**Background**

Cast steel slabs reach the yard with cracks and seams in their skin, which have to be burned off before rolling. Men with hand torches do this now, close to the heat and sparks. We build plant for steelworks and want a hydraulic manipulator that travels on rails beside the slabs and guides one oxygen scarfing torch, with its operator riding in a closed cabin. We expect to build three a year, each for a different yard.

**Goals**

- Work slabs up to 2.2 m wide and 400 °C hot. They lie along the track, the near edge 3.0 m from its middle, the top 0.9 m above the floor.
- Hold 75 kg at the nozzle, which covers jet reaction and hose pull.
- Turn the arm at least 90° to each side of square to the track.
- Turn the torch 80° each way about the vertical and lean it 75° from plumb. The lean must hold while the arm rises, sinks or reaches.
- Travel at 25 m/min, over at least 5 m on one 12 m length of track.
- Pass at least 2,300 Nm³/h of scarfing oxygen at 10 bar.
- Let the seated operator see the nozzle on the slab in every working position.

**Constraints**

- Track: two A75 crane rails, 5,200 mm between centres, true to ±5 mm.
- Supply: 400 V three-phase, 25 kW. Oxygen, fuel gas, water and air arrive at the car by the site's own carrier.
- Mass: at most 15 t, with 12 m of track.
- On the side away from the slabs, 5.0 m is free from the track's middle.
- A burst hydraulic hose must not feed a fire.
- Any stop button halts motion and gas, and nothing restarts by itself.
- Scale, dust and radiant heat are constant. Pivots must be greasable in place.
- Middle price: lost production costs the user more than the machine, but it isn't a showpiece.

# The design

**What the slab asks of the arm**

The nozzle must cover 3.0 to 5.2 m from the track's middle, just above 0.9 m. I budget 12 t for the machine: car 6,000 kg, turntable 1,900, cabin 1,600, power unit 1,100, upright linkage 600, boom with pipes 450, and head with torch 350. These are estimates until the parts are weighed. With the 75 kg load, 425 kg hangs at the boom's tip.

Tipping is worst with the boom along the rails, where the wheelbase is only 2.3 m. The boom and head then pull 425 × 4.05 + 450 × 1.75 = 2,500 kg·m over the wheel line, against 11,200 × 1.15 = 12,900 holding. The car needs no ballast.

**Holding the torch's lean without a sensor**

| Choice | Taken | Rejected, and why |
|---|---|---|
| Reach | Leaning upright, 2,200, with a 4,000 boom | Telescopic boom: ten media lines would have to extend by 2 m beside the heat |
| Boom attitude | Push rod parallel to the upright | Cylinder at the elbow: leaning the upright 25° would swing the tip 4,000 × sin 25° = 1.7 m |
| Head attitude | Two levelling rods over a bell crank | Powered levelling: one more cylinder and sensor at the hot end, to cancel 58° of boom swing |
| Cabin | Turns with the arm | Fixed on the car: the operator would lose the nozzle as the arm slews |

Both cylinders now sit low at the foot. They are one size, 100 bore, 56 rod and 400 stroke, at 140 bar: 110 kN pushing, 75 kN pulling.

**Drives at the ends of travel**

| Axis | Needed | Available |
|---|---|---|
| Travel | 12 t to 0.42 m/s in 2 s, plus 2% rolling: 4.9 kN | 8 kN |
| Slew, ±110° | 736 N × 5.3 m, plus about 20 t·m² to 12°/s in 1 s: 8 kN m | 15 kN m |
| Reach, fully forward | (875 × 1.2 + 600 × 0.6) × 9.81 = 14 kN m | 110 kN × 0.315 m = 35 kN m |
| Lift, boom level | (450 × 2 + 425 × 4) × 9.81 = 25.5 kN m | 110 kN × 0.396 m = 43.5 kN m |
| Lift, boom lowest | 20 kN m | 110 kN × 0.333 m = 36.6 kN m |
| Swivel | 736 N × 0.72 m = 0.53 kN m | 1 kN m |
| Tilt, torch level | (75 × 0.6 + 36 × 0.4) × 9.81 = 0.58 kN m | 1 kN m |

The boom is a box of 8 mm plate. At the push rod's pin it carries 22 kN m on about 310 cm³, or 70 MPa. That is a fifth of S355's yield, but fatigue in the welds round the pin's boss has to be worked out.

The rocker pin is one of the hardest loaded. At full pressure it sees at most 55 kN × 155 mm / 33,700 mm³ = 250 MPa. That is too close to yield for S355, so the 70 mm pins are 42CrMo4. The arm's links turn on them in greased bronze bushes, and the cylinders' eyes have spherical bearings.

**Wrist and torch**

A rotary actuator turns a spindle in two taper roller bearings. A second one tilts a hollow shaft, and the oxygen enters that shaft through a rotary seal at its other end. A ball bearing beside the seal takes the oxygen's thrust, and a roller bearing at the actuator's end lets the shaft slide as it warms.

Each of these four bearings has a grease nipple, as without one the wrist would have to be stripped to grease it. The swivel's upper bearing is fed through the head's floor, the lower one through the barrel. The 2.4 litres between them are packed with grease at assembly, so what is pumped in has to cross the rollers. It leaves past the bottom seal, whose lip points outward. As this is ordinary grease and the oxygen joints lie below, where it could burn, it must be wiped off before the torch is lit again. Wiping misses what seeps out between greasings, so before release the swivel must change to oxygen-safe grease and funnel nipples too.

The tilt bearings get only oxygen-safe grease. Their funnel nipples take a pointed mouthpiece, kept on the gun for that grease; the button-head coupler for the other nipples doesn't fit them. They face down, so that no scale settles in them. The ball bearing is sealed only toward the oxygen, as a second seal would keep the fresh grease out.

A 22 mm throat at 10 bar passes 1.04 kg/s, or 2,600 Nm³/h. Three DN40 pipes keep that to about 16 m/s along the boom. The nozzle is water-cooled copper, held by one nut.

**A car on imperfect rails**

Only the right-hand wheels guide. Their treads are 85 wide on the 75 head, 5 of play a side. With the same tread on the left, a gauge error could bring those flanges onto the rail before the right ones, so those treads are 95. Two 3 kW gearmotors drive one wheel on each rail. At 25 m/min a 400 wheel turns at 20 rpm, which suits 70:1 and a four-pole motor.

**Seating a slewing ring on welded steel**

A ball ring needs flat seats. Machining them after welding would put a 5.2 m frame and a 2.2 m table on a very large mill. Instead each race bears on three 6 mm packers and is bedded in poured epoxy, and its 36 M20 screws are tightened once that has set. Replacing a ring later means grouting again.

**Cabin, power unit and stops**

The front is glazed to the operator's feet, with a removable heat-shield pane outside its upper part. The pump gives 55 l/min of water-glycol, which resists fire. Reach and lift together use 33 + 20 = 53 l/min at full speed, so further axes slow them.

Stop buttons sit at the seat, on the hose mast and at the gas station. Each drops the pump, travel and gas valves through a safety relay that closes only on a reset button. Cooling water runs on. The cylinders have no mechanical brake; holding valves lock their fluid in.

**Hoses that follow the turret**

Ten media hoses lie in a bight in a trough beside the car, pay out over a saddle and rise to rigid pipes in three combs on the boom. Electric cables drop through the ring in a hanging loop. The media loop hangs free, so it rubs on the air conditioner's case soon after the arm turns toward the cabin's side, and on the terminal box from about 45° the other way. Worn oxygen hoses can burn, so a guide arm on the turntable must hold the loop clear of both; its reach, its way past the hose mast and the extra slack that the trough must store have to be worked out.

**Materials and processes at three a year**

Nothing here repays a mould or die.

| Pieces | Material | Process |
|---|---|---|
| Car beams, upright, push rod | S355 hollow section | sawn, welded |
| Boom, levers, table, head | S355 plate | laser or flame cut, welded; eyes bored afterwards |
| Cabin, housing, tank, skirts | S235 sheet | laser, bent, welded |
| Wheels, axles, pins, spindle | 42CrMo4 | turned |
| Bushes | phosphor bronze | turned |
| Media pipes, torch body, tilt shaft | stainless 304 | bent or machined, welded |
| Nozzle; its nut | copper; brass | turned, drilled |
| Deck, hatch | aluminium 5052 | laser |
| Ring, bearings, cylinders, actuators, pump, gearmotors, valves, controls | – | bought, except the gas valves' driver board |

Eyes are cut 2.5 a side small and bored after welding. Shims beside every collar take up the welded widths.

**Order of assembly and service**

Car on its rails, deck, ring, turntable, slew drive, reach cylinder, upright and rocker, boom, push rod, head with torch, pipes, power unit, cabin. Turning the slew drive's eccentric spigot sets the gear mesh, which is checked through a hand hole. Plugged holes in the cabin floor let a long bit reach the ring's inner screws beneath it. The bushed pins are greased from their ends.

**Against the brief**

| Target | Verdict |
|---|---|
| Slab width, 3.0 to 5.2 m | Missed for lengthwise passes: with 30° of lean they end at 4.85 m. Pointed outward, the torch reaches 5.3 m, so the far strip is worked crosswise. At 75° of lean the boom sinks 0.6 × (cos 30° − cos 75°) = 0.36 m further, which costs 0.17 m of reach. The boom and its top rod must grow by 550, to end passes at 4.85 − 0.17 + 0.55 = 5.23 m; the near edge then needs the arm turned off square, and the drives' loads a new sum |
| 400 °C slabs, scale and dust | To be tested, once the heat through the unshielded lower glass and at the wrist's seals is worked out |
| 75 kg at the nozzle | Met on every axis, on estimated masses |
| Arm 90° each way | Missed until the hose guide is fitted: it turns ±110°, but not safely while the gas hoses rub |
| Torch 80° each way, 75° lean | Met: ±90°, and plumb to level on one side |
| Lean held | Met, by equal-length linkages |
| 25 m/min over 5 m | Met, 5.5 m |
| 2,300 Nm³/h | Not shown: 2,600 if the throat gets the full 10 bar. 2,300 needs about 8.7 there, so the losses in hoses, loop and wrist must be calculated, then tested |
| View of the nozzle | To be tested, after drawing the sight lines past boom, head and torch |
| Rails, ±5 mm | Missed once the car's own wheel spacing is off at all: the left treads take up exactly ±5. They must widen by twice the error allowed in that spacing |
| 25 kW | Not shown: pump 16.5, travel 4.2, cooling 2 and controls 1 make 23.7 at the rated travel force, all estimates. Starting peaks may briefly exceed 25, so the pump needs a soft starter in place of its contactor |
| 15 t with track | Not shown: 12 t estimated and 24 m of rail at 56 kg/m make 13.3 t, to which the hose guide and longer boom must be added |
| 5.0 m free side | Met as drawn, 4.55 m to the trough's edge; open again if the hose guide's slack widens the trough |
| Fire-safe fluid | Not shown: once its water boils off on a hot slab, the glycol left can burn. A level switch in the tank must stop the pump, to limit the spill from a burst hose, and the fluid must be tried on 400 °C steel |
| Stops and restart | Provided for; to be tested |
| Greasing in place | Met for the bushed pins, the slewing ring and the wrist's four bearings; to be checked on the bought cylinder eyes and rod ends |
| Middle price | Not costed |

A second hazard remains: with the boom at its lowest, the head can strike the car or the floor. Only the controller's limits prevent that. A safety-rated controller with its own sensors on turntable, arm and torch must open the safety relay first; its stopping distance has to be tested.

The model that follows still lacks the hose guide, the second controller, the tank's level switch, the swivel's funnel nipples, the longer boom, the wider left treads and the soft starter. All must be in place before release; without the first four, people could be hurt.

design.py (build123d, millimetres) builds the pieces and their assembly, and ends with product, the parts list, where each made piece names the folder of its shop programs. Part 1 of 7:

FILE: design.py
"""Slab scarfing manipulator: rail car, turntable with cabin, hydraulic parallelogram arm, two-axis wrist and oxygen torch."""
import math
from collections import Counter
from itertools import product as pairs

from build123d import *


# Track and car
GAUGE, WHEELBASE = 5200, 2300
RAIL_HEIGHT, RAIL_HEAD, RAIL_LENGTH, RAIL_START = 85, 75, 12000, -7100  # crane rail A75, DIN 536
TRAVEL = (-4700, 800)  # what one length of rail allows; a site lays as many as its slabs need
WHEEL_D, FLANGE_D, WHEEL_WIDTH, AXLE_D = 400, 430, 125, 70
GUIDE_TREAD, FLOATING_TREAD = 85, 95  # the right rail guides, with 5 of play a side; the left wheels take up 5 of error in the gauge
AXLE_Z, AXLE_END, AXLE_DRIVEN_END, AXLE_PLAY, TORQUE_ARM = RAIL_HEIGHT + WHEEL_D / 2, 170, 410, 0.04, 220
WHEEL_BORE, WHEEL_GRIP, RING_GRIP = 75, 0.06, 0.024  # the wheel is shrunk on, H7/s6; the bearings' seats are m6
AXLE_DRAW, UNIT_FLOAT = 1, 4  # the axle ends short, so that its plates draw the stack tight; the outer bearing slides in its housing either way
UNIT_BOLTS = list(pairs((-70, 70), repeat=2))
DECK_X, DECK_Y, DECK_Z, DECK_T, PANEL = 2600, 1950, 1100, 6, 1300
DECK_SCREW_X, DECK_SCREW_Y, DECK_SEAM = (300, 1000, 1600, 2300), 50, 4
FRAME_TOP = DECK_Z - DECK_T
BEAM, CARRIAGE, JOIST, POST, OUTRIGGER = (200, 300, 12), (180, 260, 10), (100, 100, 6), (80, 80, 5), (80, 80, 8)  # hollow sections: width, height, wall
CROSS_Y, EDGE_Y, CARRIAGE_LENGTH = PANEL / 2, DECK_Y - BEAM[0] / 2, 3800
CARRIAGE_TOP = FRAME_TOP - BEAM[1]
WHEEL_CHEEK, WHEEL_CHEEK_T, BUFFER_Z, BUFFER_LENGTH = 250, 20, 225, 100
SWEEP_T, SWEEP_GAP, SWEEP_BOLTS = 8, 3, [(-80, -100), (80, -100)]  # from the buffer's axis
BUMPER_Y = WHEELBASE / 2 + WHEEL_CHEEK + WHEEL_CHEEK_T
SKIRT_OUT, SKIRT_DROP, SKIRT_T = 200, 400, 4
SKIRT_WIDTH, SKIRT_SLOPE = math.hypot(SKIRT_OUT, SKIRT_DROP), math.degrees(math.atan2(SKIRT_DROP, SKIRT_OUT))
STAIR_X, STEP_LENGTH, STEP_DEPTH, STEP_RISE, STEP_RUN, STEP_NOSE, STRINGER_T = -1960, 700, 270, 220, 235, 420, 8
STEP_BOLTS = [(-35, -55), (-185, -55)]  # from the nose of a DIN 24531 tread
STEPS = [(STEP_NOSE + k * STEP_RUN, DECK_Z - (k + 1) * STEP_RISE) for k in range(4)]
STAIR_FEET, STAIR_BOLTS = (STAIR_X - STEP_LENGTH / 2 + 20, STAIR_X + STEP_LENGTH / 2 - 20), (-180, -400)
MAST_X, MAST_Y, MAST_TOP, MAST_ARM, RISER_X, RISER_LEAN = -2555, -1885, 3600, 650, -2690, 4
OUTRIGGER_Z, GAS_X, GAS_Y, JUNCTION_X, JUNCTION_Y = 1040, -3720, 120, -2760, 430
SADDLE, SADDLE_D, SADDLE_LENGTH = (-3150, 1190), 220, 200
TROUGH_X, TROUGH_Y, TROUGH_Z, HANGER_X = (-4550, -3250), -200, (90, 340), (-3800, -3400)
MAST_STOP_Z, GAS_STOP_X = 2100, -3500  # stop buttons

# Slewing ring and turntable
MODULE, RING_TEETH, PINION_TEETH, BACKLASH = 10, 144, 18, 0.4
SEAT_T, RACE_HEIGHT, RACE_R, OUTER_BOLT_R, INNER_BOLT_R, RING_BOLTS = 40, 80, 635, 670, 595, 36
GROUT_T, RACE_STEP, RACE_FLANGE_T, RACE_FLANGE_R, PACKER, PACKER_DAM = 6, 10, 60, (550, 640), 30, 46
SEAT_R, RING_Z = 700, FRAME_TOP + SEAT_T + GROUT_T
RACE_TOP = RING_Z + RACE_HEIGHT + RACE_STEP
BASE_Z, BASE_T, WELL_R = RACE_TOP + GROUT_T + RACE_FLANGE_T, 20, 520
BASE_TOP = BASE_Z + BASE_T
TABLE_R, TABLE_Z, TABLE_T, RIM_T, RIM_HEIGHT, RIB_X = 1100, 1420, 10, 6, 312, 700
DRIVE_R, DRIVE_ANGLE, DRIVE_BOLT_R, PINION_Z = MODULE * (RING_TEETH + PINION_TEETH) / 2, -70, 128, RING_Z - 4
ECCENTRIC, DRIVE_HOLES = 2, 24  # the drive's spigot is off the pinion's axis: turning it by a hole sets the mesh
GEAR_PORT_ANGLE, ACCESS_ANGLE = -43, 170  # slewing brings each screw and tooth of the outer race under one of two holes
GEAR_PORT_D, GEAR_COVER_T, GREASE_R, RACE_NIPPLES = 180, 6, 740, (225, 315)
CABLE_WAY_Y = 480  # the trailing cables run through the table and down inside the ring

# Arm. Its plates are drawn as seen from the near side: x forward, y up, z toward the viewer.
HEEL, UPRIGHT_LENGTH, BOOM_LENGTH, LEVER = (0, 4300), 2200, 4000, 400
UPRIGHT_ANGLE, BOOM_ANGLE = 82, -20
REACH_RANGE, LIFT_RANGE = (-25, 25), (-38 - BOOM_ANGLE, 20 - BOOM_ANGLE)  # fully down, the controller keeps the torch off the car and the floor
PIN_D, BUSH_D, HUB_D, HUB_LENGTH, COLLAR, LUG_T, PLAY = 70, 85, 120, 50, 2.5, 25, 0.06  # pins 70 H8/f7
BUSH_LENGTH, BUSH_GRIP, BUSH_PLAY = 45, 0.08, 0.12  # pressing in closes the bore by about 0.07
SHIM_T, FOOT_SHIM_T, SHIM_PLAY = 2, 7, 0.25  # beside every collar; made up at fitting from 0 to twice this, to suit the widths as welded
EYE_GAP = COLLAR + SHIM_T + 2 * SHIM_PLAY
BORE_STOCK = 2.5  # a side, in every eye until its link is welded
WELD_FIT = 0.3  # on the diameter of holes that a boss or bar is welded into
KEEPER_SCREWS, KEEPER_T, KEEPER_SLOT = [(-35, 42), (35, 42)], 8, 27  # axle holder after DIN 15058
FORK_Y, ROCKER_Y, CHEEK_Y, EYE_Y, ROD_LUG_Y, ROD_LUG_T = 100, 155, 195, 25, 11.5, 15  # inner faces, from the arm's middle plane
UPRIGHT, PUSH_TUBE, PUSH_EYE = (200, 200, 8), (100, 50, 5), 110
FOOT_TUBE, BOSS_LENGTH, BOOM_BOSSES = 260, 190, [(0, 0), (LEVER, 0), (BOOM_LENGTH, 0)]
UPRIGHT_START, UPRIGHT_END, FORK_LENGTH, ROCKER_TIE, TIE_D = 110, UPRIGHT_LENGTH - 330, 530, 250, 70
UPRIGHT_LUGS, CABIN_LUG = (930, 1070), (-815, 3750)
CRANK_REAR, CRANK_TOP, CRANK_BARS, CRANK_BAR_D = (-280, 30), (100, 280), [(-185, 95), (5, 215)], 50
ROD_D, ROD_WALL, ROD_BOLT_D, ROD_PLUG_AT = 60.3, 5, 30, 75
BOOM_WIDTH, BOOM_T, BOOM_END, BOOM_DEEP, BOOM_KNEE, BOOM_SPLICE = 180, 8, 95, 115, 1000, 1200  # END, DEEP: half depths
TAIL_PIN, LIFT_PIN = (-1285, 1720), (-50, 1115)  # cylinder anchors
BORE, CYLINDER_ROD, STROKE, CLOSED = 100, 56, 400, 755

# Media pipes, along the boom
UPPER_RUN = [(-1060, 200), (-1130, 960), (-20, 960), (670, 620), (3430, 620)]
LOWER_RUN = [(-950, 150), (-1010, 850), (-45, 850), (645, 510), (3430, 510)]
OXYGEN_D, WATER_D, FUEL_D, AIR_D, LINE_D = 48.3, 33.7, 26.9, 18, 16  # DN40, DN25, DN20, DN12; hydraulic tube
UPPER_PIPES = [(-220, OXYGEN_D), (-60, OXYGEN_D), (100, OXYGEN_D), (260, WATER_D)]  # toward the viewer, diameter; the far one passes the cabin
LOWER_PIPES = [(-220, WATER_D), (-100, WATER_D), (35, FUEL_D), (95, WATER_D), (215, AIR_D), (265, AIR_D)]
COMBS, COMB_HALF, CAP_HALF, COMB_T = [(-320, 850), (1085, 510), (2950, 510)], 335, 305, 20
LINER, LINER_SEAT, STRETCH = 4, 3.6, 0.975  # rubber between pipe and comb: free, and with the bars drawn together; its free bore against the pipe
LAYER, COMB_FOOT, COMB_CAP, COMB_SCREWS, COMB_CAP_SCREWS = 110, 60, 45, (-320, 320), (-140, 20, 180)
STRAP_SCREWS, STRAP_WIDTH, STRAP_T, STAY_FOOT_T = (-65, 65), 50, 12, 12
STAY_RUN = [(COMBS[1][0] - STRAP_WIDTH / 2 - STAY_FOOT_T, 240), (755, 240), (-270, 740), (-410, 740)]
LINE_CLAMPS, UPRIGHT_CLAMPS, LINES = (1100, 1550, 2500, 3480), (600, 1650), [(-25, 40), (25, 40)]

# Head, from the boom's tip pin; wrist and torch
HEAD_X, BLOCK_HALF, BLOCK_TOP, BLOCK_FOOT, BLOCK_WALL = 300, 110, 160, -260, 10
BARREL_D, BARREL_LENGTH, BARREL_FLANGE_T, BARREL_SCREWS = 170, 520, 20, list(pairs((-73, 73), repeat=2))
SWIVEL_BEARING, TILT_BEARING = (80, 125, 29), (65, 100, 18)  # 32016 X; 6013 and NU 1013
UPPER_SEAT, LOWER_SEAT, STUB_D, BEARING_GRIP, TILT_GRIP = 29, 45, 45, 0.04, 0.016  # the tilt shaft is k5 and the ball bearing's seat M6
YOKE_Z, YOKE_T, YOKE_X, YOKE_CHEEK_T, YOKE_STEP = -830, 25, 120, 40, 2
TILT_X, TILT_Y, TILT_Z, TILT_ANGLE, CROSS_D, OXYGEN_BORE = -50, -120, -1010, 30, 140, 50
SWIVEL_RANGE, TILT_RANGE = (-90, 90), (-60, 60)  # the torch swings from 30 behind plumb to level
TORCH_FLAT, TORCH_SCREWS, TORCH_FLANGE_T, TORCH_HEAD, TORCH_HEAD_T = 55, list(pairs((-75, 75), (-25, 25))), 20, 480, 50
JACKET_D, TORCH_HEAD_D, NOZZLE_LENGTH, FEED_D = 100, 200, 70, 18
WATER_R, HEAT_R, FUEL_R, NOZZLE_SEALS = 40, 63, 83, (30, 52, 73, 92)  # ring channels and O-rings behind the nozzle
THROAT_D, MOUTH_D = 22, 32  # 2600 Nm3/h of oxygen at 10 bar, and 540 N of reaction
SOCKET, BRAZE_GAP = 12, 0.15  # tubes are brazed into the torch head and the swivel cap: the sockets' depth, and their play on the diameter
VESSEL_X, VESSEL_Y, VESSEL_TOP, VESSEL_LENGTH, VESSEL_D, LID_R = 110, -260, -60, 380, 170, 130

# Hydraulic housing and its terminal box
HOUSE_REAR, HOUSE_FRONT, HOUSE_OUT, HOUSE_IN, HOUSE_TOP, HOUSE_T = -940, 620, -1120, -490, 3170, 3
HOUSE_KNEE, HOUSE_NOSE, SKID_T, HATCH = 60, -680, 15, (1950, 2860)
SKID_TOP, HOUSE_Y = TABLE_Z + SKID_T, (HOUSE_OUT + HOUSE_IN) / 2
SKID_SCREWS, HATCH_MIDDLE, MESH_PITCH = [(-760, -525), (-300, -1000), (0, -1020), (560, -800)], 2400, 34
PUMP_X, PUMP_FEET = -520, list(pairs((-127, 127), repeat=2))  # IEC frame 160 L
FRONT_BOLTS, LEDGE_BOLTS, LEDGE_Z = range(1535, 3100, 255), (-970, -840, -710), 3130
SHIELD_OUT, SHIELD_WIDTH, SHIELD_BOLTS = 65, 400, list(pairs((-1070, -730), range(1720, 2721, 200)))
TANK_X, TANK, TANK_Z, TANK_LID_T = -400, (1000, 480, 420), 2030, 10  # 200 l; its front legs stand between two of the ring's screws
CLEAN_OUT, CLEAN_OUT_D, CLEAN_OUT_T, GUSSET_Y = (-350, 2240), 240, 12, 217
BOX_DEPTH, BOX_FOOT, BOX_TOP, BOX_DOOR_OPEN = 230, 2740, 3160, 21

# Cabin
CAB_NEAR, CAB_FAR, CAB_REAR, CAB_TAIL, CAB_SEAM, CAB_VISOR = 270, 1320, -990, -1640, 300, 1540
CAB_FLOOR, CAB_ROOF, CAB_OVERHANG, CAB_T, FLOOR_T = 1510, 3850, 3130, 4, 8
CAB_CHIN, CAB_LEAN, FLOOR_KNEE = (1170, 1600), 6.5, 950
CAB_Y, CAB_WIDTH, FLOOR_TOP, CAB_EAVES = (CAB_NEAR + CAB_FAR) / 2, CAB_FAR - CAB_NEAR - 2 * CAB_T, CAB_FLOOR + FLOOR_T, CAB_ROOF - CAB_T
WINDOW_X, WINDOW_Z, SHIELD_Z, DOORWAY = 580, (2560, 3200), (760, 1760), (-600, 150, 1600, 3550)
SCREEN_HALF, SCREEN_Z = 440, (110, SHIELD_Z[1])  # the front is glazed down to the operator's feet
PIN_PORT_D, DOOR_STEP = 150, (1600, 1350)  # the step's nose: y and z
LID_LATCH_Y, LID_HINGE_Y, EYE_BOLTS = 305, 375, [(-1790, 110), (-1790, 750)]
SILL, CAB_POST, MAST_BRACE = (100, 50, 6), (50, 50, 4), (40, 40, 4)
SILL_Y, BEARER_X, BEARER_SCREWS = 465, 660, (450, 720)
MOUNTS = list(pairs((-790, 790), (-SILL_Y, SILL_Y)))
COOLER_BOX = (-1930, -1120, 80, 780, 2470, 3100)  # air conditioner's case: x, y and z from and to
SEAT_X, CONSOLE_X, CONSOLE_Y, CONSOLE_HEIGHT, PEDAL_X = 450, 100, 315, 650, 850  # the consoles from the seat's axis
PANEL_Z, PANEL_SIZE, PANEL_T, PANEL_PORT = 2450, (1000, 1100), 6, (-150, -420)
PANEL_EARTH, TABLE_EARTH, CAR_EARTH = (-40, -250), (-1030, 250), 40  # earth screws
BOARD, BOARD_T, BOARD_CORNER, BOARD_AT, BOARD_HOLES = (160, 100), 2, 3, (250, -330), list(pairs((-74, 74), (-44, 44)))
VALVE_TERMINALS = range(-50, 56, 15)  # along the board's lower edge
PORT_D, GLAND_D, END_CAP_T = 130, 22, 6  # holes for cables and hoses; plates in the ends of hollow sections
# Cables through the cabin's rear wall, and out of the panel's cover: where in the port, and their diameter
CABIN_CABLES = {"mains": (-32, 12, 24), "travel": (22, 34, 16), "control": (36, -16, 20), "pump": (-8, 38, 18), "air": (-36, -20, 12), "bus": (8, -40, 12), "valves": (-12, -22, 10), "earth": (10, 6, 7)}
COVER_PORT_D, COVER_CABLES = 70, {"seat": (-16, 0, 14), "stop": (2, 0, 8), "pedal": (18, 0, 8)}

# Bought units that stand on two screws: (x, y) on what carries them, (length, width, height)
ON_TANK = {"Valve manifold": ((-240, 80), (340, 160, 230)), "Oil cooler": ((270, -30), (120, 300, 220)), "Return filter": ((-240, -150), (130, 130, 220))}
ON_PANEL = {"Main switch": ((-330, 330), (90, 120, 100)), "Pump contactor": ((-130, 330), (90, 130, 130)), "Travel inverter": ((220, 300), (180, 330, 190)),
            "Power supply": ((-320, 0), (120, 125, 125)), "Controller": ((30, -40), (360, 140, 120)), "Safety relay": ((-320, -330), (70, 110, 115)),
            "Terminal strip": ((255, -450), (260, 40, 45)), "Circuit breakers": ((-10, 150), (110, 90, 75)), "Branch fuses": ((-320, -170), (80, 70, 70)),
            "Stop contactors": ((40, -330), (90, 80, 110))}
EAR, FINE = 15, 1.5  # FINE: the pitch of nipples and fittings

PITCH = {3: 0.5, 4: 0.7, 5: 0.8, 6: 1, 8: 1.25, 10: 1.5, 12: 1.75, 16: 2, 20: 2.5}
UP, DOWN, PX, NX, PY, NY = (0, 0, 1), (0, 0, -1), (1, 0, 0), (-1, 0, 0), (0, 1, 0), (0, -1, 0)
BASE = (Align.CENTER, Align.CENTER, Align.MIN)


def polar(r, angle, centre=(0, 0)):
    return centre[0] + r * math.cos(math.radians(angle)), centre[1] + r * math.sin(math.radians(angle))


def heading(a, b):
    return math.degrees(math.atan2(b[1] - a[1], b[0] - a[0]))


def circle_of(r, count, start=0, centre=(0, 0)):
    return [polar(r, start + 360 * k / count, centre) for k in range(count)]


def shifted(points, by):
    return [(x + by[0], y + by[1]) for x, y in points]


def sized(points, d):
    return [(x, y, d) for x, y in points]


def corners(x0, x1, y0, y1, r=0):
    return [(x0 + r, y0 + r, r), (x1 - r, y0 + r, r), (x1 - r, y1 - r, r), (x0 + r, y1 - r, r)]


def centred(width, height, r=0):
    return corners(-width / 2, width / 2, -height / 2, height / 2, r)


def ears(length, at=(0, 0)):
    return shifted([(-length / 2 - EAR, 0), (length / 2 + EAR, 0)], at)


FOOT = polar(-UPRIGHT_LENGTH, UPRIGHT_ANGLE, HEEL)
TIP = polar(BOOM_LENGTH, BOOM_ANGLE, HEEL)
REACH_PIN, ROCKER_PIN, PUSH_PIN = polar(-LEVER, UPRIGHT_ANGLE, FOOT), polar(LEVER, BOOM_ANGLE, FOOT), polar(LEVER, BOOM_ANGLE, HEEL)
(ROD_FOOT,), (ROD_KNEE, ROD_TOP), (ROD_HEAD,) = shifted([CRANK_REAR], FOOT), shifted([CRANK_REAR, CRANK_TOP], HEEL), shifted([CRANK_TOP], TIP)
DRIVE, CRANK_SLOPE = polar(DRIVE_R, DRIVE_ANGLE), heading(CRANK_REAR, CRANK_TOP)
OUTER_BOLTS, INNER_BOLTS = circle_of(OUTER_BOLT_R, RING_BOLTS, 5), circle_of(INNER_BOLT_R, RING_BOLTS, 5)
DRIVE_SEAT = polar(ECCENTRIC, DRIVE_ANGLE + 90)
DRIVE_BOLTS, YOKE_SCREWS, ACTUATOR_SCREWS, LID_SCREWS = circle_of(DRIVE_BOLT_R, 6, centre=DRIVE_SEAT), circle_of(58, 6), circle_of(61, 4, 45), circle_of(110, 4, 45)
DOWEL_D, DOWEL_LENGTH, YOKE_DOWELS, CHEEK_DOWELS = 10, 30, circle_of(58, 2, 30), circle_of(61, 2)
YOKE_CHEEK_SCREWS, BLOCK_LID_SCREWS = (-45, 45), (-80, 80)


# Sketches and features that many pieces share

def wrapped(points):
    """The face inside a line drawn anticlockwise through corners (x, y) and round circles (x, y, r); a negative r is a hollow."""
    points = [(*p, 0)[:3] for p in points]
    runs = []
    for (x0, y0, r0), (x1, y1, r1) in zip(points, points[1:] + points[:1]):
        way = math.degrees(math.atan2(y1 - y0, x1 - x0) - math.asin((r1 - r0) / math.hypot(x1 - x0, y1 - y0)))
        runs.append((polar(r0, way - 90, (x0, y0)), polar(r1, way - 90, (x1, y1)), way))
    edges = []
    for (x, y, r), before, after in zip(points, runs[-1:] + runs, runs):
        if r:
            turn = (after[2] - before[2]) % 360 - 360 * (r < 0)
            edges.append(Edge.make_three_point_arc(before[1], polar(r, before[2] + turn / 2 - 90, (x, y)), after[0]))
        edges.append(Edge.make_line(after[0], after[1]))
    face = Face(Wire(edges))
    return face if face.normal_at().Z > 0 else -face


def outline(edge, holes=(), windows=()):
    """A flat sketch: its edge (points for wrapped, or a radius), less round holes (x, y, d) and windows."""
    with BuildSketch() as sketch:
        if isinstance(edge, list):
            add(wrapped(edge))
        else:
            Circle(edge)
        cuts = [Face(Wire.make_circle(d / 2, Plane((x, y, 0)))) for x, y, d in holes] + [wrapped(w) for w in windows]
        if cuts:
            add(cuts, mode=Mode.SUBTRACT)
    return sketch.sketch


def folded(line, t, r):
    """The edge view of a sheet of thickness t whose middle follows line, bent with inner radius r."""
    ways = [math.degrees(math.atan2(b[1] - a[1], b[0] - a[0])) for a, b in zip(line, line[1:])]
    right, left = [polar(t / 2, ways[0] - 90, line[0])], [polar(t / 2, ways[0] + 90, line[0])]
    for point, a, b in zip(line[1:], ways, ways[1:]):
        turn = (b - a + 180) % 360 - 180
        centre = polar((r + t / 2) / math.cos(math.radians(turn / 2)), a + turn / 2 + math.copysign(90, turn), point)
        right.append((*centre, r + t if turn > 0 else -r))
        left.append((*centre, -r if turn > 0 else r + t))
    return wrapped(right + [polar(t / 2, ways[-1] - 90, line[-1]), polar(t / 2, ways[-1] + 90, line[-1])] + left[::-1])


def half_section(points):
    """The section (r, z) of a turned piece; (r, z, c) has a chamfer c."""
    cut = []
    for before, point, after in zip(points[-1:] + points, points, points[1:] + points[:1]):
        corner = Vector(point[:2])
        cut += [tuple(corner + (Vector(p[:2]) - corner).normalized() * point[2])[:2] for p in (before, after)] if len(point) > 2 else [point]
    return Plane.XZ * Face(Wire.make_polygon(cut))


def sleeve(bore, d, length, c=1, start=0):
    return half_section([(bore / 2, start, c), (d / 2, start, c), (d / 2, start + length, c), (bore / 2, start + length, c)])


def hollow(section):
    width, height, wall = section
    return outline(centred(width, height, 2 * wall), windows=[centred(width - 2 * wall, height - 2 * wall, wall)])


def hexagon(across, bore=0):
    return outline(circle_of(across / math.sqrt(3), 6), [(0, 0, bore)] if bore else [])


def teeth(count):
    """An involute spur gear's outline, 20 degrees, a tooth on +x."""
    pitch, angle = MODULE * count / 2, math.radians(20)
    base, tip, root = pitch * math.cos(angle), pitch + MODULE, pitch - 1.25 * MODULE
    roll = lambda r: math.tan(math.acos(base / r)) - math.acos(base / r)
    half = lambda r: math.degrees((math.pi * MODULE / 2 - BACKLASH) / 2 / pitch + roll(pitch) - roll(max(r, base)))
    low = max(base, root)
    radii = [low + (tip - low) * (k / 6) ** 1.5 for k in range(7)]
    edges = []
    for at in (360 * k / count for k in range(count)):
        for side in (-1, 1):
            flank = [polar(r, at + side * half(r)) for r in radii]
            edges += [Edge.make_spline([Vector(p) for p in flank]), Edge.make_line(polar(root, at + side * half(low)), flank[0])] if low > root else [Edge.make_three_point_arc(flank[0], flank[4], flank[-1])]
        edges.append(Edge.make_three_point_arc(polar(tip, at - half(tip)), polar(tip, at), polar(tip, at + half(tip))))
        edges.append(Edge.make_three_point_arc(polar(root, at + half(low)), polar(root, at + 180 / count), polar(root, at + 360 / count - half(low))))
    return Face(Wire(edges))


def bent_line(points, r):
    with BuildLine() as line:
        FilletPolyline(*points, radius=r)
    return line.wire()


def face_at(origin, normal=UP, x=None):
    return Plane(origin, x or (PY if abs(normal[0]) == 1 else PX), normal)


def drill(plane, points, d, depth):
    """Holes into the piece that is being built, from a face."""
    extrude([plane * Face(Wire.make_circle(d / 2, Plane((x, y, 0)))) for x, y in points], depth, dir=-plane.z_dir, mode=Mode.SUBTRACT)


def tap(plane, points, d, depth):
    """Blind threads, with the core hole drilled on beyond them."""
    drill(plane, points, d, depth)
    drill(plane, points, round(d - PITCH[d] + 0.01, 1), depth + 2 * PITCH[d])


def block(x0, x1, y0, y1, z0, z1, r=0, mode=Mode.ADD):
    extrude(Pos(0, 0, z0) * wrapped(corners(x0, x1, y0, y1, r)), z1 - z0, mode=mode)


def boss(origin, normal, d, length, mode=Mode.ADD):
    extrude(Face(Wire.make_circle(d / 2, Plane(origin, z_dir=normal))), length, dir=normal, mode=mode)


KEY_SIZES = {75: (20, 12, 7.5, 4.9), 70: (20, 12, 7.5, 4.9), 45: (14, 9, 5.5, 3.8)}  # DIN 6885: width, height, depth in the shaft, depth in the hub


def key_outline(d, length):
    width = KEY_SIZES[d][0]
    return wrapped([(-(length - width) / 2, 0, width / 2), ((length - width) / 2, 0, width / 2)])


def key_plane(d, z):
    return Plane((d / 2 - KEY_SIZES[d][2], 0, z), UP, PX)


def keyseat(d, z, length):
    extrude(key_plane(d, z) * key_outline(d, length), d / 2, dir=PX, mode=Mode.SUBTRACT)


def keyway(d, z0, z1):
    block(0, d / 2 + KEY_SIZES[d][3], -KEY_SIZES[d][0] / 2, KEY_SIZES[d][0] / 2, z0, z1, mode=Mode.SUBTRACT)


def plate(t, edge, holes=(), windows=()):
    with BuildPart() as part:
        extrude(outline(edge, holes, windows), t)
    return part.part


def perforated(t, edge, cells, holes=()):
    cuts = [wrapped(cell).outer_wire() for cell in cells] + [Wire.make_circle(d / 2, Plane((x, y, 0))) for x, y, d in holes]
    with BuildPart() as part:
        extrude(Face(wrapped(edge).outer_wire(), cuts), t, dir=UP, clean=False)
    return part.part


def turned(section):
    with BuildPart() as part:
        revolve(section, Axis.Z)
    return part.part


def length_of(section, length, threads=(), d=8):
    """A length of hollow section about its middle; threads: tapped holes (across, along) in its top wall."""
    with BuildPart() as part:
        extrude(hollow(section), length / 2, both=True)
        if threads:
            drill(Plane((0, section[1] / 2, 0), PX, PY), [(x, -z) for x, z in threads], d, section[2])
    return part.part


def end_cap(section):
    width, height, wall = section
    return plate(END_CAP_T, centred(width - 2 * wall, height - 2 * wall, wall))


def mitred(section, length, start, end):
    """A length from z = 0 whose ends are cut at these angles about y."""
    with BuildPart() as part:
        extrude(Pos(0, 0, -length) * section, 3 * length)
        for z, angle, keep in ((0, start, Keep.TOP), (length, end, Keep.BOTTOM)):
            split(bisect_by=Plane((0, 0, z), z_dir=(-math.tan(math.radians(angle)), 0, 1)), keep=keep)
    return part.part


def tube(d, wall, length):
    return plate(length, d / 2, [(0, 0, d - 2 * wall)])


def pipe(path, d, wall):
    with BuildPart() as part:
        sweep(Plane(path @ 0, z_dir=path % 0) * outline(d / 2, [(0, 0, d - 2 * wall)]), path)
    return part.part


def sheet(line, t, width, r=None):
    with BuildPart() as part:
        extrude(folded(line, t, r or 2 * t), width)
    return part.part


# Standard parts

def make_cap_screw(d, length):
    head, key = {3: (5.5, 2.5), 4: (7, 3), 6: (10, 5), 8: (13, 6), 10: (16, 8), 12: (18, 10), 16: (24, 14), 20: (30, 17)}[d]
    with BuildPart() as part:
        revolve(half_section([(0, -length), (d / 2, -length, 0.4), (d / 2, 0), (head / 2, 0), (head / 2, d, d / 10), (0, d)]), Axis.Z)
        extrude(Pos(0, 0, d) * hexagon(key), -0.55 * d, mode=Mode.SUBTRACT)
    return part.part


def make_button_screw(length):
    with BuildPart() as part:
        revolve(half_section([(0, -length), (4, -length, 0.6), (4, 0), (7, 0), (7, 0.7), (5.6, 2.7), (3, 4.4), (0, 4.4)]), Axis.Z)
        extrude(Pos(0, 0, 4.4) * hexagon(5), -2.6, mode=Mode.SUBTRACT)
    return part.part


def make_hex_bolt(d, length):
    across, height = {8: (13, 5.3), 10: (16, 6.4), 12: (18, 7.5), 16: (24, 10)}[d]
    with BuildPart() as part:
        extrude(hexagon(across), height)
        boss((0, 0, 0), DOWN, d, length)
    return part.part


def make_nut(d, across, height):
    with BuildPart() as part:
        extrude(hexagon(across, d), height)
    return part.part


def make_set_screw(d, length, key):
    with BuildPart() as part:
        revolve(half_section([(0, -length), (d / 2, -length, 0.6), (d / 2, 0), (0, 0)]), Axis.Z)
        extrude(hexagon(key), -0.5 * d, mode=Mode.SUBTRACT)
    return part.part


def make_eye_bolt():
    with BuildPart() as part:
        revolve(half_section([(0, -20.5), (6, -20.5, 1), (6, 0), (15, 0), (15, 10, 2), (0, 10)]), Axis.Z)
        add(Plane.YZ * Pos(0, 26) * Solid.make_torus(21, 6))
    return part.part


def make_dowel():
    return turned(half_section([(0, 0), (DOWEL_D / 2, 0, 1), (DOWEL_D / 2, DOWEL_LENGTH, 1), (0, DOWEL_LENGTH)]))


def make_earth_lug():
    with BuildPart() as part:
        extrude(outline([(0, 0, 7), (16, -4), (16, 4)], [(0, 0, 6.4)]), 2)
        boss((14, 0, 4.5), PX, 9, 16)
    return part.part


def make_key(d, length):
    with BuildPart() as part:
        extrude(key_outline(d, length), KEY_SIZES[d][1])
    return part.part


def make_o_ring(bore, cord=3):
    with BuildPart() as part:
        Torus((bore + cord) / 2, cord / 2)
    return part.part


def make_bearing_cone(size):
    bore, d, width = size
    return turned(half_section([(bore / 2, 0, 1), (0.44 * d, 0), (0.47 * d, width - 6), (0.43 * d, width), (bore / 2, width, 1)]))


def make_bearing_cup(size):
    _, d, width = size
    return turned(half_section([(0.44 * d + 0.05, 0), (d / 2, 0, 1), (d / 2, width - 6, 0.5), (0.47 * d + 0.05, width - 6)]))


def make_grommet(d, wall, t):
    r = d / 2
    return turned(half_section([(r - wall, -3, 1), (r + 1, -3), (r + 1, 0), (r, 0), (r, t), (r + 4, t), (r + 4, t + 3, 1), (r - wall, t + 3, 1)]))


def make_transit(d, t, cables):
    """A split rubber gland that fills a round port, and grips each cable in a hole of its size."""
    with BuildPart() as part:
        add(make_grommet(d, 6, t))
        boss((0, 0, -3), UP, d - 8, t + 6)
        for x, y, size in cables.values():
            drill(face_at((0, 0, t + 3)), [(x, y)], size, t + 6)
    return part.part


HINGE_OUT, DOOR_GAP, SEAL_T = 15, 4, 6  # from the wall: the hinge's axis, the shut door, and its sponge seal when free


def make_hinge_pin():
    with BuildPart() as part:
        boss((0, 0, 0), DOWN, 16, 40)
        revolve(half_section([(0, 0), (4, 0), (4, 24), (6, 24), (6, 30), (0, 30)]), Axis.Z)
        block(0, 25, -HINGE_OUT, -5, -40, 0)
    return part.part


def make_hinge_socket():
    with BuildPart() as part:
        boss((0, 0, 0), UP, 16, 40)
        block(-25, 0, -7, -3, 0, 40)
        revolve(half_section([(0, 0), (4.1, 0), (4.1, 23.8), (6.1, 23.8), (6.1, 31), (0, 31)]), Axis.Z, mode=Mode.SUBTRACT)
    return part.part


def make_door_seal(opening, r, t=SEAL_T):
    """One of two strips that meet halfway up an opening, about its middle."""
    width, height = opening[1] - opening[0], opening[3] - opening[2]
    return plate(t, centred(width + 30, height + 30, r + 15), windows=[centred(width, height, r), corners(-width, width, -height, 0)])


# Quarter-turn latch: z runs out of the door from its outer face

LATCH_D, CAM_Z, CAM_T, CAM_RISE = 22, -20, 4, 4


def make_latch_housing():
    with BuildPart() as part:
        revolve(half_section([(7.1, CAM_Z + CAM_T), (LATCH_D / 2, CAM_Z + CAM_T), (LATCH_D / 2, 0), (15, 0), (15, 4, 1), (7.1, 4)]), Axis.Z)
    return part.part


def make_latch_handle():
    with BuildPart() as part:
        revolve(half_section([(0, CAM_Z + CAM_T), (7, CAM_Z + CAM_T), (7, 4.1), (14, 4.1), (14, 45), (0, 45)]), Axis.Z)
        block(-12, 12, -100, 12, 32, 46, 10)
        block(-4, 4, -4, 4, CAM_Z + 0.2, CAM_Z + CAM_T)
        drill(face_at((0, 0, CAM_Z), DOWN), [(0, 0)], 6, 12)
    return part.part


def make_latch_cam(grip=2 * CAB_T + DOOR_GAP):
    """Its ramps draw the door onto the seal from behind the frame; grip: from the door's outer face to there."""
    with BuildPart() as part:
        extrude(Pos(0, 0, CAM_Z) * outline([(0, 0, 12), (45, -12), (45, 12)], windows=[centred(8.1, 8.1)]), CAM_T)
        block(26, 45, -12, 12, CAM_Z, -grip - CAM_RISE)
        loft([Pos(0, 0, -grip - CAM_RISE) * outline(corners(26, 45, -12, 12)), Pos(0, 0, -grip) * outline(corners(26, 36, -3, 3))])
    return part.part


def make_door_cam():
    """The cabin's cam carries the lever that works it from inside."""
    with BuildPart() as part:
        add(make_latch_cam())
        block(-11, 11, -32, -8, CAM_Z, CAM_Z + CAM_T)
        block(-10, 10, -32, -14, CAM_Z - 50, CAM_Z, 4)
        block(-10, 10, -150, -14, CAM_Z - 66, CAM_Z - 50, 6)
    return part.part


def make_unit(size, d=6, rows=0):
    """A bought unit on a foot with two screw holes; rows: its terminal strips or valve bodies."""
    length, width, height = size
    with BuildPart() as part:
        extrude(outline(centred(length + 4 * EAR, min(width, 80), 5), sized(ears(length), 1.1 * d)), 6)
        block(-length / 2, length / 2, -width / 2, width / 2, 0, height * (0.7 if rows else 1), 6)
        for x in (length * ((k + 0.5) / rows - 0.5) for k in range(rows)):
            block(x - 0.3 * length / rows, x + 0.3 * length / rows, -0.45 * width, 0.45 * width, 0.7 * height, height, 3)
    return part.part


# Track

def make_rail():
    half = [(100, 0), (100, 11), (40, 20), (22.5, 30), (22.5, 48), (RAIL_HEAD / 2, 55), (RAIL_HEAD / 2, RAIL_HEIGHT - 6), (RAIL_HEAD / 2 - 6, RAIL_HEIGHT)]
    return plate(RAIL_LENGTH, half + [(-x, y) for x, y in half[::-1]])


def make_rail_stop():
    with BuildPart() as part:
        extrude(Plane.YZ * outline([(0, 50), (280, 50), (280, 130), (40, 300), (0, 300)]), 70, both=True)
        block(-RAIL_HEAD / 2, RAIL_HEAD / 2, 0, 280, 0, RAIL_HEIGHT, mode=Mode.SUBTRACT)
    return part.part


def make_reflector():
    with BuildPart() as part:
        block(-60, 60, -80, 0, 50, 130)
        block(-100, 100, -10, 0, 130, SENSOR_Z + 100)
        block(-RAIL_HEAD / 2, RAIL_HEAD / 2, -80, 0, 0, RAIL_HEIGHT, mode=Mode.SUBTRACT)
    return part.part


# Car frame

DECK_ROWS = (CROSS_Y - DECK_SCREW_Y, CROSS_Y + DECK_SCREW_Y, EDGE_Y + DECK_SCREW_Y)
DECK_SCREWS = [(a * x, b * y) for x, y in pairs(DECK_SCREW_X, DECK_ROWS) if math.hypot(x, y) > SEAT_R + 30 for a, b in pairs((-1, 1), repeat=2)]


def deck_threads(beam_y):
    return [(y - beam_y, x) for x, y in DECK_SCREWS if abs(y - beam_y) < BEAM[0] / 2]


def make_end_carriage():
    return length_of(CARRIAGE, CARRIAGE_LENGTH)


def make_cross_beam():
    return length_of(BEAM, 2 * DECK_X, deck_threads(CROSS_Y))


def make_edge_beam():
    return length_of(BEAM, 2 * DECK_X, deck_threads(EDGE_Y))


def make_carriage_cap():
    return end_cap(CARRIAGE)


def make_beam_cap():
    return end_cap(BEAM)


def make_ring_tie():
    return length_of(BEAM, 2 * CROSS_Y - BEAM[0])


def make_middle_joist():
    return length_of(JOIST, 2 * CROSS_Y - BEAM[0])


def make_end_joist():
    return length_of(JOIST, EDGE_Y - CROSS_Y - BEAM[0])


def make_ring_seat():  # too wide for the mill to face after welding: the ring is bedded on it in grout
    return plate(SEAT_T, SEAT_R, [(0, 0, 2 * RACE_R - 20), *sized(OUTER_BOLTS, 20)])


def make_wheel_cheek():
    edge = [(-WHEEL_CHEEK, -120), (WHEEL_CHEEK, -120), (WHEEL_CHEEK, 330), (130, 460), (-130, 460), (-WHEEL_CHEEK, 330)]
    return plate(WHEEL_CHEEK_T, edge, [(0, 0, 100), (0, TORQUE_ARM, 20), *sized(UNIT_BOLTS, 16)])


def over_rail(half, top, side, gap):
    """A plate's edge about the buffer's axis, with a slot that straddles the rail's head."""
    slot, rail = RAIL_HEAD / 2 + side, RAIL_HEIGHT - BUFFER_Z
    return [(-half, rail - 25), (-slot, rail - 25), (-slot, rail + gap), (slot, rail + gap), (slot, rail - 25), (half, rail - 25), (half, top), (-half, top)]


def make_bumper_plate():
    edge = over_rail(CARRIAGE[0] / 2 + WHEEL_CHEEK_T, CARRIAGE_TOP - CARRIAGE[1] - BUFFER_Z, 20, 20)
    return plate(WHEEL_CHEEK_T, edge, [(0, 0, 16), *sized(SWEEP_BOLTS, 12)])


def make_rail_sweep():
    """Pushes the scale off the rail. Its slots set the gap, and let it ride up over a hard knock."""
    return plate(SWEEP_T, over_rail(105, -72, 12, SWEEP_GAP), windows=[[(x, y - 10, 6.5), (x, y + 5, 6.5)] for x, y in SWEEP_BOLTS])


def make_buffer():
    return turned(half_section([(0, -18), (8, -18), (8, 0), (62.5, 0), (62.5, 8), (55, BUFFER_LENGTH, 10), (0, BUFFER_LENGTH)]))


SENSOR_Z, SENSOR_SCREWS = 450, circle_of(70, 2)


def make_sensor_bracket():
    top = CARRIAGE_TOP - SENSOR_Z
    return plate(12, [(-190, -85), (190, -85), (190, 60), (100, top), (-100, top), (-190, 60)], [(0, 0, 20), *sized(SENSOR_SCREWS, 10)])


def make_travel_sensor():
    with BuildPart() as part:
        extrude(outline([(-70, 0, 16), (0, 0, 55), (70, 0, 16), (0, 0, 55)], sized(SENSOR_SCREWS, 11)), 8)
        revolve(half_section([(0, 0), (54, 0), (54, 165, 5), (42, 165), (42, 150), (0, 150)]), Axis.Z)
    return part.part


# Running gear

def flanged_wheel(tread_width):
    rim, tread, half, gap, bore = FLANGE_D / 2, WHEEL_D / 2, WHEEL_WIDTH / 2, tread_width / 2, WHEEL_BORE / 2
    with BuildPart() as part:
        revolve(half_section([(bore, -half, 1), (rim, -half, 2), (rim, -gap, 2), (tread, -gap), (tread, gap), (rim, gap, 2), (rim, half, 2), (bore, half, 1)]), Axis.Z)
        keyway(WHEEL_BORE, -half, half)
    return part.part


def make_wheel():
    return flanged_wheel(GUIDE_TREAD)


def make_floating_wheel():
    return flanged_wheel(FLOATING_TREAD)


AXLE_KEY, MOTOR_KEY_AT = 100, 290
WHEEL_SEAT, RING_SEAT = ((WHEEL_BORE + WHEEL_GRIP) / 2, WHEEL_WIDTH / 2 - AXLE_DRAW), ((AXLE_D + RING_GRIP) / 2, AXLE_END - AXLE_DRAW)  # radius, and where it ends


def axle(inner_end, keys):
    (_, step), (r, end) = WHEEL_SEAT, RING_SEAT
    with BuildPart() as part:
        revolve(half_section([(0, -end), (r, -end, 1), (r, -step), (WHEEL_SEAT[0], -step, 1), (*WHEEL_SEAT, 1), (r, step), *inner_end]), Axis.Z)
        tap(face_at((0, 0, inner_end[-1][1])), [(0, 0)], 16, 34)
        tap(face_at((0, 0, -end), DOWN), [(0, 0)], 16, 34)
        for d, z in keys:
            keyseat(d, z, AXLE_KEY)
    return part.part


def make_idler_axle():
    return axle([(*RING_SEAT, 1), (0, RING_SEAT[1])], [(WHEEL_BORE, 0)])


def make_driven_axle():
    r, end = (AXLE_D - AXLE_PLAY) / 2, AXLE_DRIVEN_END - AXLE_DRAW
    return axle([RING_SEAT, (r, RING_SEAT[1]), (r, end, 1), (0, end)], [(WHEEL_BORE, 0), (AXLE_D, MOTOR_KEY_AT)])


def make_end_plate():
    return plate(10, 45, [(0, 0, 17.5)])


UNIT_AT = CARRIAGE[0] / 2 + WHEEL_CHEEK_T


def make_wheel_bearing(end_play=0.1):
    """The inner unit of each wheel locates it. The outer one floats, and so takes up the rolled width of the carriage."""
    low, high = 12.1 - end_play, 42.9 + end_play
    with BuildPart() as part:
        extrude(outline(centred(190, 190, 25), sized(UNIT_BOLTS, 17.5)), 22)
        revolve(half_section([(0, 0), (75, 0), (75, 55, 8), (0, 55)]), Axis.Z)
        revolve(half_section([(0, 0), (46.1, 0), (46.1, low), (58.1, low), (58.1, high), (46.1, high), (46.1, 55), (0, 55)]), Axis.Z, mode=Mode.SUBTRACT)
    return part.part


def make_wheel_bearing_ring():
    start, end = WHEEL_WIDTH / 2 - UNIT_AT, AXLE_END - UNIT_AT
    return turned(half_section([(AXLE_D / 2, start, 1), (46, start), (46, 12.1), (58, 12.1), (58, 42.9), (46, 42.9), (46, end), (AXLE_D / 2, end, 1)]))


def make_travel_gearmotor():
    z0, z1 = AXLE_END + 10, AXLE_DRIVEN_END - 10
    with BuildPart() as part:
        block(-130, 200, -130, 130, z0, z1, 40)
        boss((200, 0, (z0 + z1) / 2), PX, 200, 330)
        boss((530, 0, (z0 + z1) / 2), PX, 170, 130)
        block(300, 430, 90, 160, z0 + 45, z1 - 45, 8)
        extrude(Pos(0, 0, z0) * outline([(-70, 120), (70, 120), (0, TORQUE_ARM, 35)]), 20)
        boss((0, TORQUE_ARM, UNIT_AT), UP, 60, z0 - UNIT_AT)
        drill(face_at((0, 0, z0 + 20)), [(0, TORQUE_ARM)], 22, 100)
        drill(face_at((0, 0, z1)), [(0, 0)], 100.2, z1 - z0)
        boss((0, 0, z0 + 20), UP, 130.2, z1 - z0 - 40, Mode.SUBTRACT)
    return part.part


def make_travel_output():
    with BuildPart() as part:
        revolve(sleeve(AXLE_D, 100, AXLE_DRIVEN_END - AXLE_END, 1, AXLE_END), Axis.Z)
        revolve(sleeve(90, 130, AXLE_DRIVEN_END - AXLE_END - 60.2, 1, AXLE_END + 30.1), Axis.Z)
        keyway(AXLE_D, AXLE_END, AXLE_DRIVEN_END)
    return part.part



def deck_panel(x, y0, y1, notch=()):
    screws = [p for p in DECK_SCREWS if x < p[0] < x + PANEL and y0 < p[1] < y1]
    return plate(DECK_T, corners(x + DECK_SEAM / 2, x + PANEL - DECK_SEAM / 2, y0, y1), [*sized(screws, 9), (0, 0, 2 * SEAT_R + 24)], notch)


def make_side_deck_plate():
    return deck_panel(PANEL, -DECK_Y, CROSS_Y)


def make_mast_deck_plate():
    room = POST[0] / 2 + 8
    return deck_panel(-DECK_X, -DECK_Y, CROSS_Y, [corners(-DECK_X, MAST_X + room, -DECK_X, MAST_Y + room)])


def make_ring_deck_plate():
    return deck_panel(0, -DECK_Y, CROSS_Y)


def make_corner_deck_plate():
    return deck_panel(PANEL, CROSS_Y, DECK_Y)


def make_rear_deck_plate():
    return deck_panel(0, CROSS_Y, DECK_Y)


def skirt(start, end, flare, holes=(), notches=()):
    return plate(SKIRT_T, [(start - SKIRT_OUT * (flare < 0), -SKIRT_WIDTH), (end + SKIRT_OUT * (flare > 0), -SKIRT_WIDTH), (end, 0), (start, 0)], holes, notches)


def make_middle_skirt():
    return skirt(1.5, PANEL - 1.5, 0)


def make_corner_skirt():
    return skirt(PANEL + 1.5, DECK_X, 1)


def make_stair_skirt():
    return skirt(-DECK_X, -PANEL - 1.5, -1, sized(pairs(STAIR_FEET, STAIR_BOLTS), 13.5))


def make_side_skirt():
    return skirt(1.5, DECK_Y, 1)


def make_supply_skirt():
    half = OUTRIGGER[0] / 2 + 1
    return skirt(1.5, DECK_Y, 1, notches=[corners(y - half, y + half, -110, 10) for y in (GAS_Y, JUNCTION_Y)])


def make_skirt_gusset():
    slope = SKIRT_OUT / SKIRT_DROP
    return plate(8, [(0, -280), (280 * slope, -280), (24 * slope, -24), (0, -24)])


def make_stair_gusset():
    slope = SKIRT_OUT / SKIRT_DROP
    with BuildPart() as part:
        extrude(outline([(0, -280), (160, -410), (390 * slope, -390), (24 * slope, -24), (0, -24)]), LUG_T)
        tap(Plane((0, 0, LUG_T / 2), (-slope, 1, 0), (1, slope, 0)), pairs(STAIR_BOLTS, (0,)), 12, 24)
    return part.part

def make_stair_foot():
    return plate(STRINGER_T, corners(-34, 34, -SKIRT_WIDTH + 10, 0, 4), sized(pairs((0,), STAIR_BOLTS), 13.5))


def make_stringer():
    out = lambda z: (FRAME_TOP - z) * SKIRT_OUT / SKIRT_DROP + (SKIRT_T + STRINGER_T) / math.sin(math.radians(SKIRT_SLOPE))
    (top_u, top_z), (low_u, low_z) = STEPS[0], STEPS[-1]
    edge = [(out(1085), 1085), (out(720), 720), (270, 690), (low_u - STEP_DEPTH, low_z - 80), (low_u, low_z - 80), (low_u, low_z), (top_u, top_z), (170, top_z), (60, 1085)]
    return plate(STRINGER_T, edge, [hole for step in STEPS for hole in sized(shifted(STEP_BOLTS, step), 13.5)])


def make_stair_tread():
    cells = [corners(x - 14, x + 14, y - 14, y + 14) for x in range(-323, 324, 34) for y in range(-252, -30, 32)]
    with BuildPart() as part:
        extrude(outline(corners(-STEP_LENGTH / 2, STEP_LENGTH / 2, -STEP_DEPTH, 0), windows=cells), -30)
        for x in (-STEP_LENGTH / 2, STEP_LENGTH / 2 - 3):
            extrude(Plane.YZ.offset(x) * outline([(-STEP_DEPTH, -30), (-215, -75), (0, -75), (0, -30)], sized(STEP_BOLTS, 13.5)), 3)
    return part.part


def skirt_x(z):
    """Where the left skirt's outer face lies at a height."""
    return -DECK_X - (FRAME_TOP - z) * SKIRT_OUT / SKIRT_DROP - SKIRT_T / math.sin(math.radians(SKIRT_SLOPE))


RISER_Z, BRACE = 2 * (RISER_X - skirt_x(0)), 500
RISER_LENGTH, BRACE_LENGTH = (MAST_TOP - RISER_Z) / math.cos(math.radians(RISER_LEAN)), BRACE * math.sqrt(2)


def make_mast():
    return length_of(POST, MAST_TOP - FRAME_TOP, [(0, z) for z, _ in ears(STOP_BUTTON[0], (MAST_STOP_Z - (FRAME_TOP + MAST_TOP) / 2, 0))], 4)


def make_mast_arm():
    return length_of(POST, MAST_ARM)


def make_post_cap():
    return end_cap(POST)


def make_mast_brace():
    return mitred(hollow(MAST_BRACE), BRACE_LENGTH, 45, -45)


def make_mast_strut():
    return mitred(outline(16.85, [(0, 0, 27.7)]), RISER_LENGTH, SKIRT_SLOPE - RISER_LEAN, -RISER_LEAN)


GAS_STATION, JUNCTION_BOX, STOP_BUTTON = (200, 520, 260), (150, 330, 260), (40, 60, 40)
# The station's hose tails, in three rows under it: x, y and the hose's diameter
GAS_TAILS = [(68, -80 - 75 * k, 40) for k in range(3)] + [(0, -225, 28), (0, -70, 28), (0, -120, 28), (-60, -130, 22), (0, -172, 28), (-60, -175, 16), (-60, -220, 16)]
TAIL_LENGTH = 60


def outrigger(x, size, side, d):
    """From the outer joist, through the skirt; side: where its far wall is tapped."""
    reach = -DECK_X - x
    with BuildPart() as part:
        extrude(hollow(OUTRIGGER), reach + size[0] / 2 + 2 * EAR)
        drill(Plane((OUTRIGGER[0] / 2, 0, reach), UP, PX), ears(size[0]), 8, OUTRIGGER[2])
        drill(Plane((0, OUTRIGGER[1] / 2, reach), UP, PY), side, d, OUTRIGGER[2])
    return part.part


def make_gas_outrigger():
    return outrigger(GAS_X, GAS_STATION, ears(STOP_BUTTON[0], (GAS_X - GAS_STOP_X, 0)), 4)


def make_box_outrigger():
    return outrigger(JUNCTION_X, JUNCTION_BOX, [(CAR_EARTH, 0)], 6)


def make_outrigger_cap():
    return end_cap(OUTRIGGER)


def make_hose_saddle():
    return tube(SADDLE_D, 4, SADDLE_LENGTH)


def make_saddle_flange():
    return plate(6, 190, [(0, 0, SADDLE_D - 30)])


def make_gas_station():
    with BuildPart() as part:
        add(make_unit(GAS_STATION, 8, 3))
        for x, y, d in GAS_TAILS:
            boss((x, y, 0), DOWN, d + 8, TAIL_LENGTH)
    return part.part


def make_hose_trough():  # keeps the hoses' bight off the floor as the arm gives them slack
    near, far, (low, high) = TROUGH_Y, GAS_Y + OUTRIGGER[1] / 2 - 1.5, TROUGH_Z
    return sheet([(near, high), (near, low), (far, low), (far, high)], 3, TROUGH_X[1] - TROUGH_X[0])


def make_trough_hanger():
    return plate(10, corners(-30, 30, TROUGH_Z[0] + 20, OUTRIGGER_Z + 20))


# Slewing ring, drive and turntable

def make_outer_race():
    with BuildPart() as part:
        extrude(teeth(RING_TEETH), RACE_HEIGHT)
        revolve(half_section([(0, 0), (RACE_R + 1, 0), (RACE_R + 1, 29), (RACE_R + 16.1, 45), (RACE_R + 1, 61), (RACE_R + 1, RACE_HEIGHT), (0, RACE_HEIGHT)]), Axis.Z, mode=Mode.SUBTRACT)
        drill(face_at((0, 0, RACE_HEIGHT)), OUTER_BOLTS, 22, RACE_HEIGHT)
    return part.part


RACE_BORE = INNER_BOLT_R - 35
RACE_PORTS = [Plane((*polar(RACE_BORE + 0.5, angle), 45), UP, (*polar(-1, angle), 0)) for angle in RACE_NIPPLES]  # grease for the balls, from the well


def make_inner_race():
    top, bore = RACE_TOP - RING_Z, RACE_BORE
    with BuildPart() as part:
        revolve(half_section([(bore, RACE_STEP, 2), (RACE_R, RACE_STEP), (RACE_R, 28.1), (RACE_R + 16, 45), (RACE_R, 61.9), (RACE_R, top, 2), (bore, top, 2)]), Axis.Z)
        drill(face_at((0, 0, top)), INNER_BOLTS, 20, 50)
        for port in RACE_PORTS:
            drill(port.offset(1), [(0, 0)], 28, 1)
            drill(port, [(0, 0)], 16, 14)
    return part.part


# Each race stands on three packers, which cannot warp it. The gap is filled with grout, dammed off from packers and screws, and the screws are tightened when that has set
SEAT_PACKERS, RACE_PACKERS = circle_of(OUTER_BOLT_R, 3), circle_of(INNER_BOLT_R, 3)


def make_race_packer():
    return plate(GROUT_T, PACKER / 2)


def make_seat_grout():
    return plate(GROUT_T, SEAT_R, [(0, 0, 2 * RACE_R + 2), *sized(OUTER_BOLTS, 22), *sized(SEAT_PACKERS, PACKER_DAM)])


def make_race_grout():
    return plate(GROUT_T, RACE_R - 2, [(0, 0, 2 * INNER_BOLT_R - 66), *sized(INNER_BOLTS, 22), *sized(RACE_PACKERS, PACKER_DAM)])


def make_race_flange():  # in one piece under the base's seam
    return plate(RACE_FLANGE_T, RACE_FLANGE_R[1], [(0, 0, 2 * RACE_FLANGE_R[0]), *sized(INNER_BOLTS, 22)])


def make_slew_drive():
    with BuildPart() as part:
        revolve(half_section([(0, 20), (105, 20), (105, 300, 8), (85, 300), (85, 420, 5), (65, 420), (65, 600, 8), (30, 600), (30, 650), (0, 650)]), Axis.Z)
        add(Pos(*DRIVE_SEAT) * turned(half_section([(0, -18), (104.7, -18, 2), (104.7, 0), (146, 0), (146, 20), (0, 20)])))
        block(-110, -40, -45, 45, 480, 580, 5)
        revolve(half_section([(0, -18), (45.1, -18), (45.1, 19.9), (60.1, 19.9), (60.1, 100.1), (0, 100.1)]), Axis.Z, mode=Mode.SUBTRACT)
        drill(face_at((0, 0, 20)), circle_of(DRIVE_BOLT_R, DRIVE_HOLES, centre=DRIVE_SEAT), 17.5, 20)
    return part.part


def make_slew_output():  # the pinion is one piece with its shaft
    top, width = BASE_TOP - PINION_Z, 90
    with BuildPart() as part:
        extrude(teeth(PINION_TEETH), width)
        revolve(half_section([(0, width), (65, width), (65, 110), (45, 110), (45, top + 20), (60, top + 20), (60, top + 100), (0, top + 100)]), Axis.Z)
    return part.part


ACCESS, CABLE_WAY_Z = polar(OUTER_BOLT_R, ACCESS_ANGLE), (BASE_TOP + TABLE_Z - TABLE_T) / 2
GEAR_PORT, REAR_NOZZLE, GEAR_SCREWS = polar(GREASE_R, GEAR_PORT_ANGLE), polar(GREASE_R, ACCESS_ANGLE), circle_of(GEAR_PORT_D / 2 + 13, 4)


def table_base(side, holes):
    away = corners(-2 * TABLE_R, 0, -2 * TABLE_R, 2 * TABLE_R) if side > 0 else corners(0, 2 * TABLE_R, -2 * TABLE_R, 2 * TABLE_R)
    return plate(BASE_T, TABLE_R - RIM_T, [(0, 0, 2 * WELL_R), *sized(INNER_BOLTS, 22), *holes], [away])
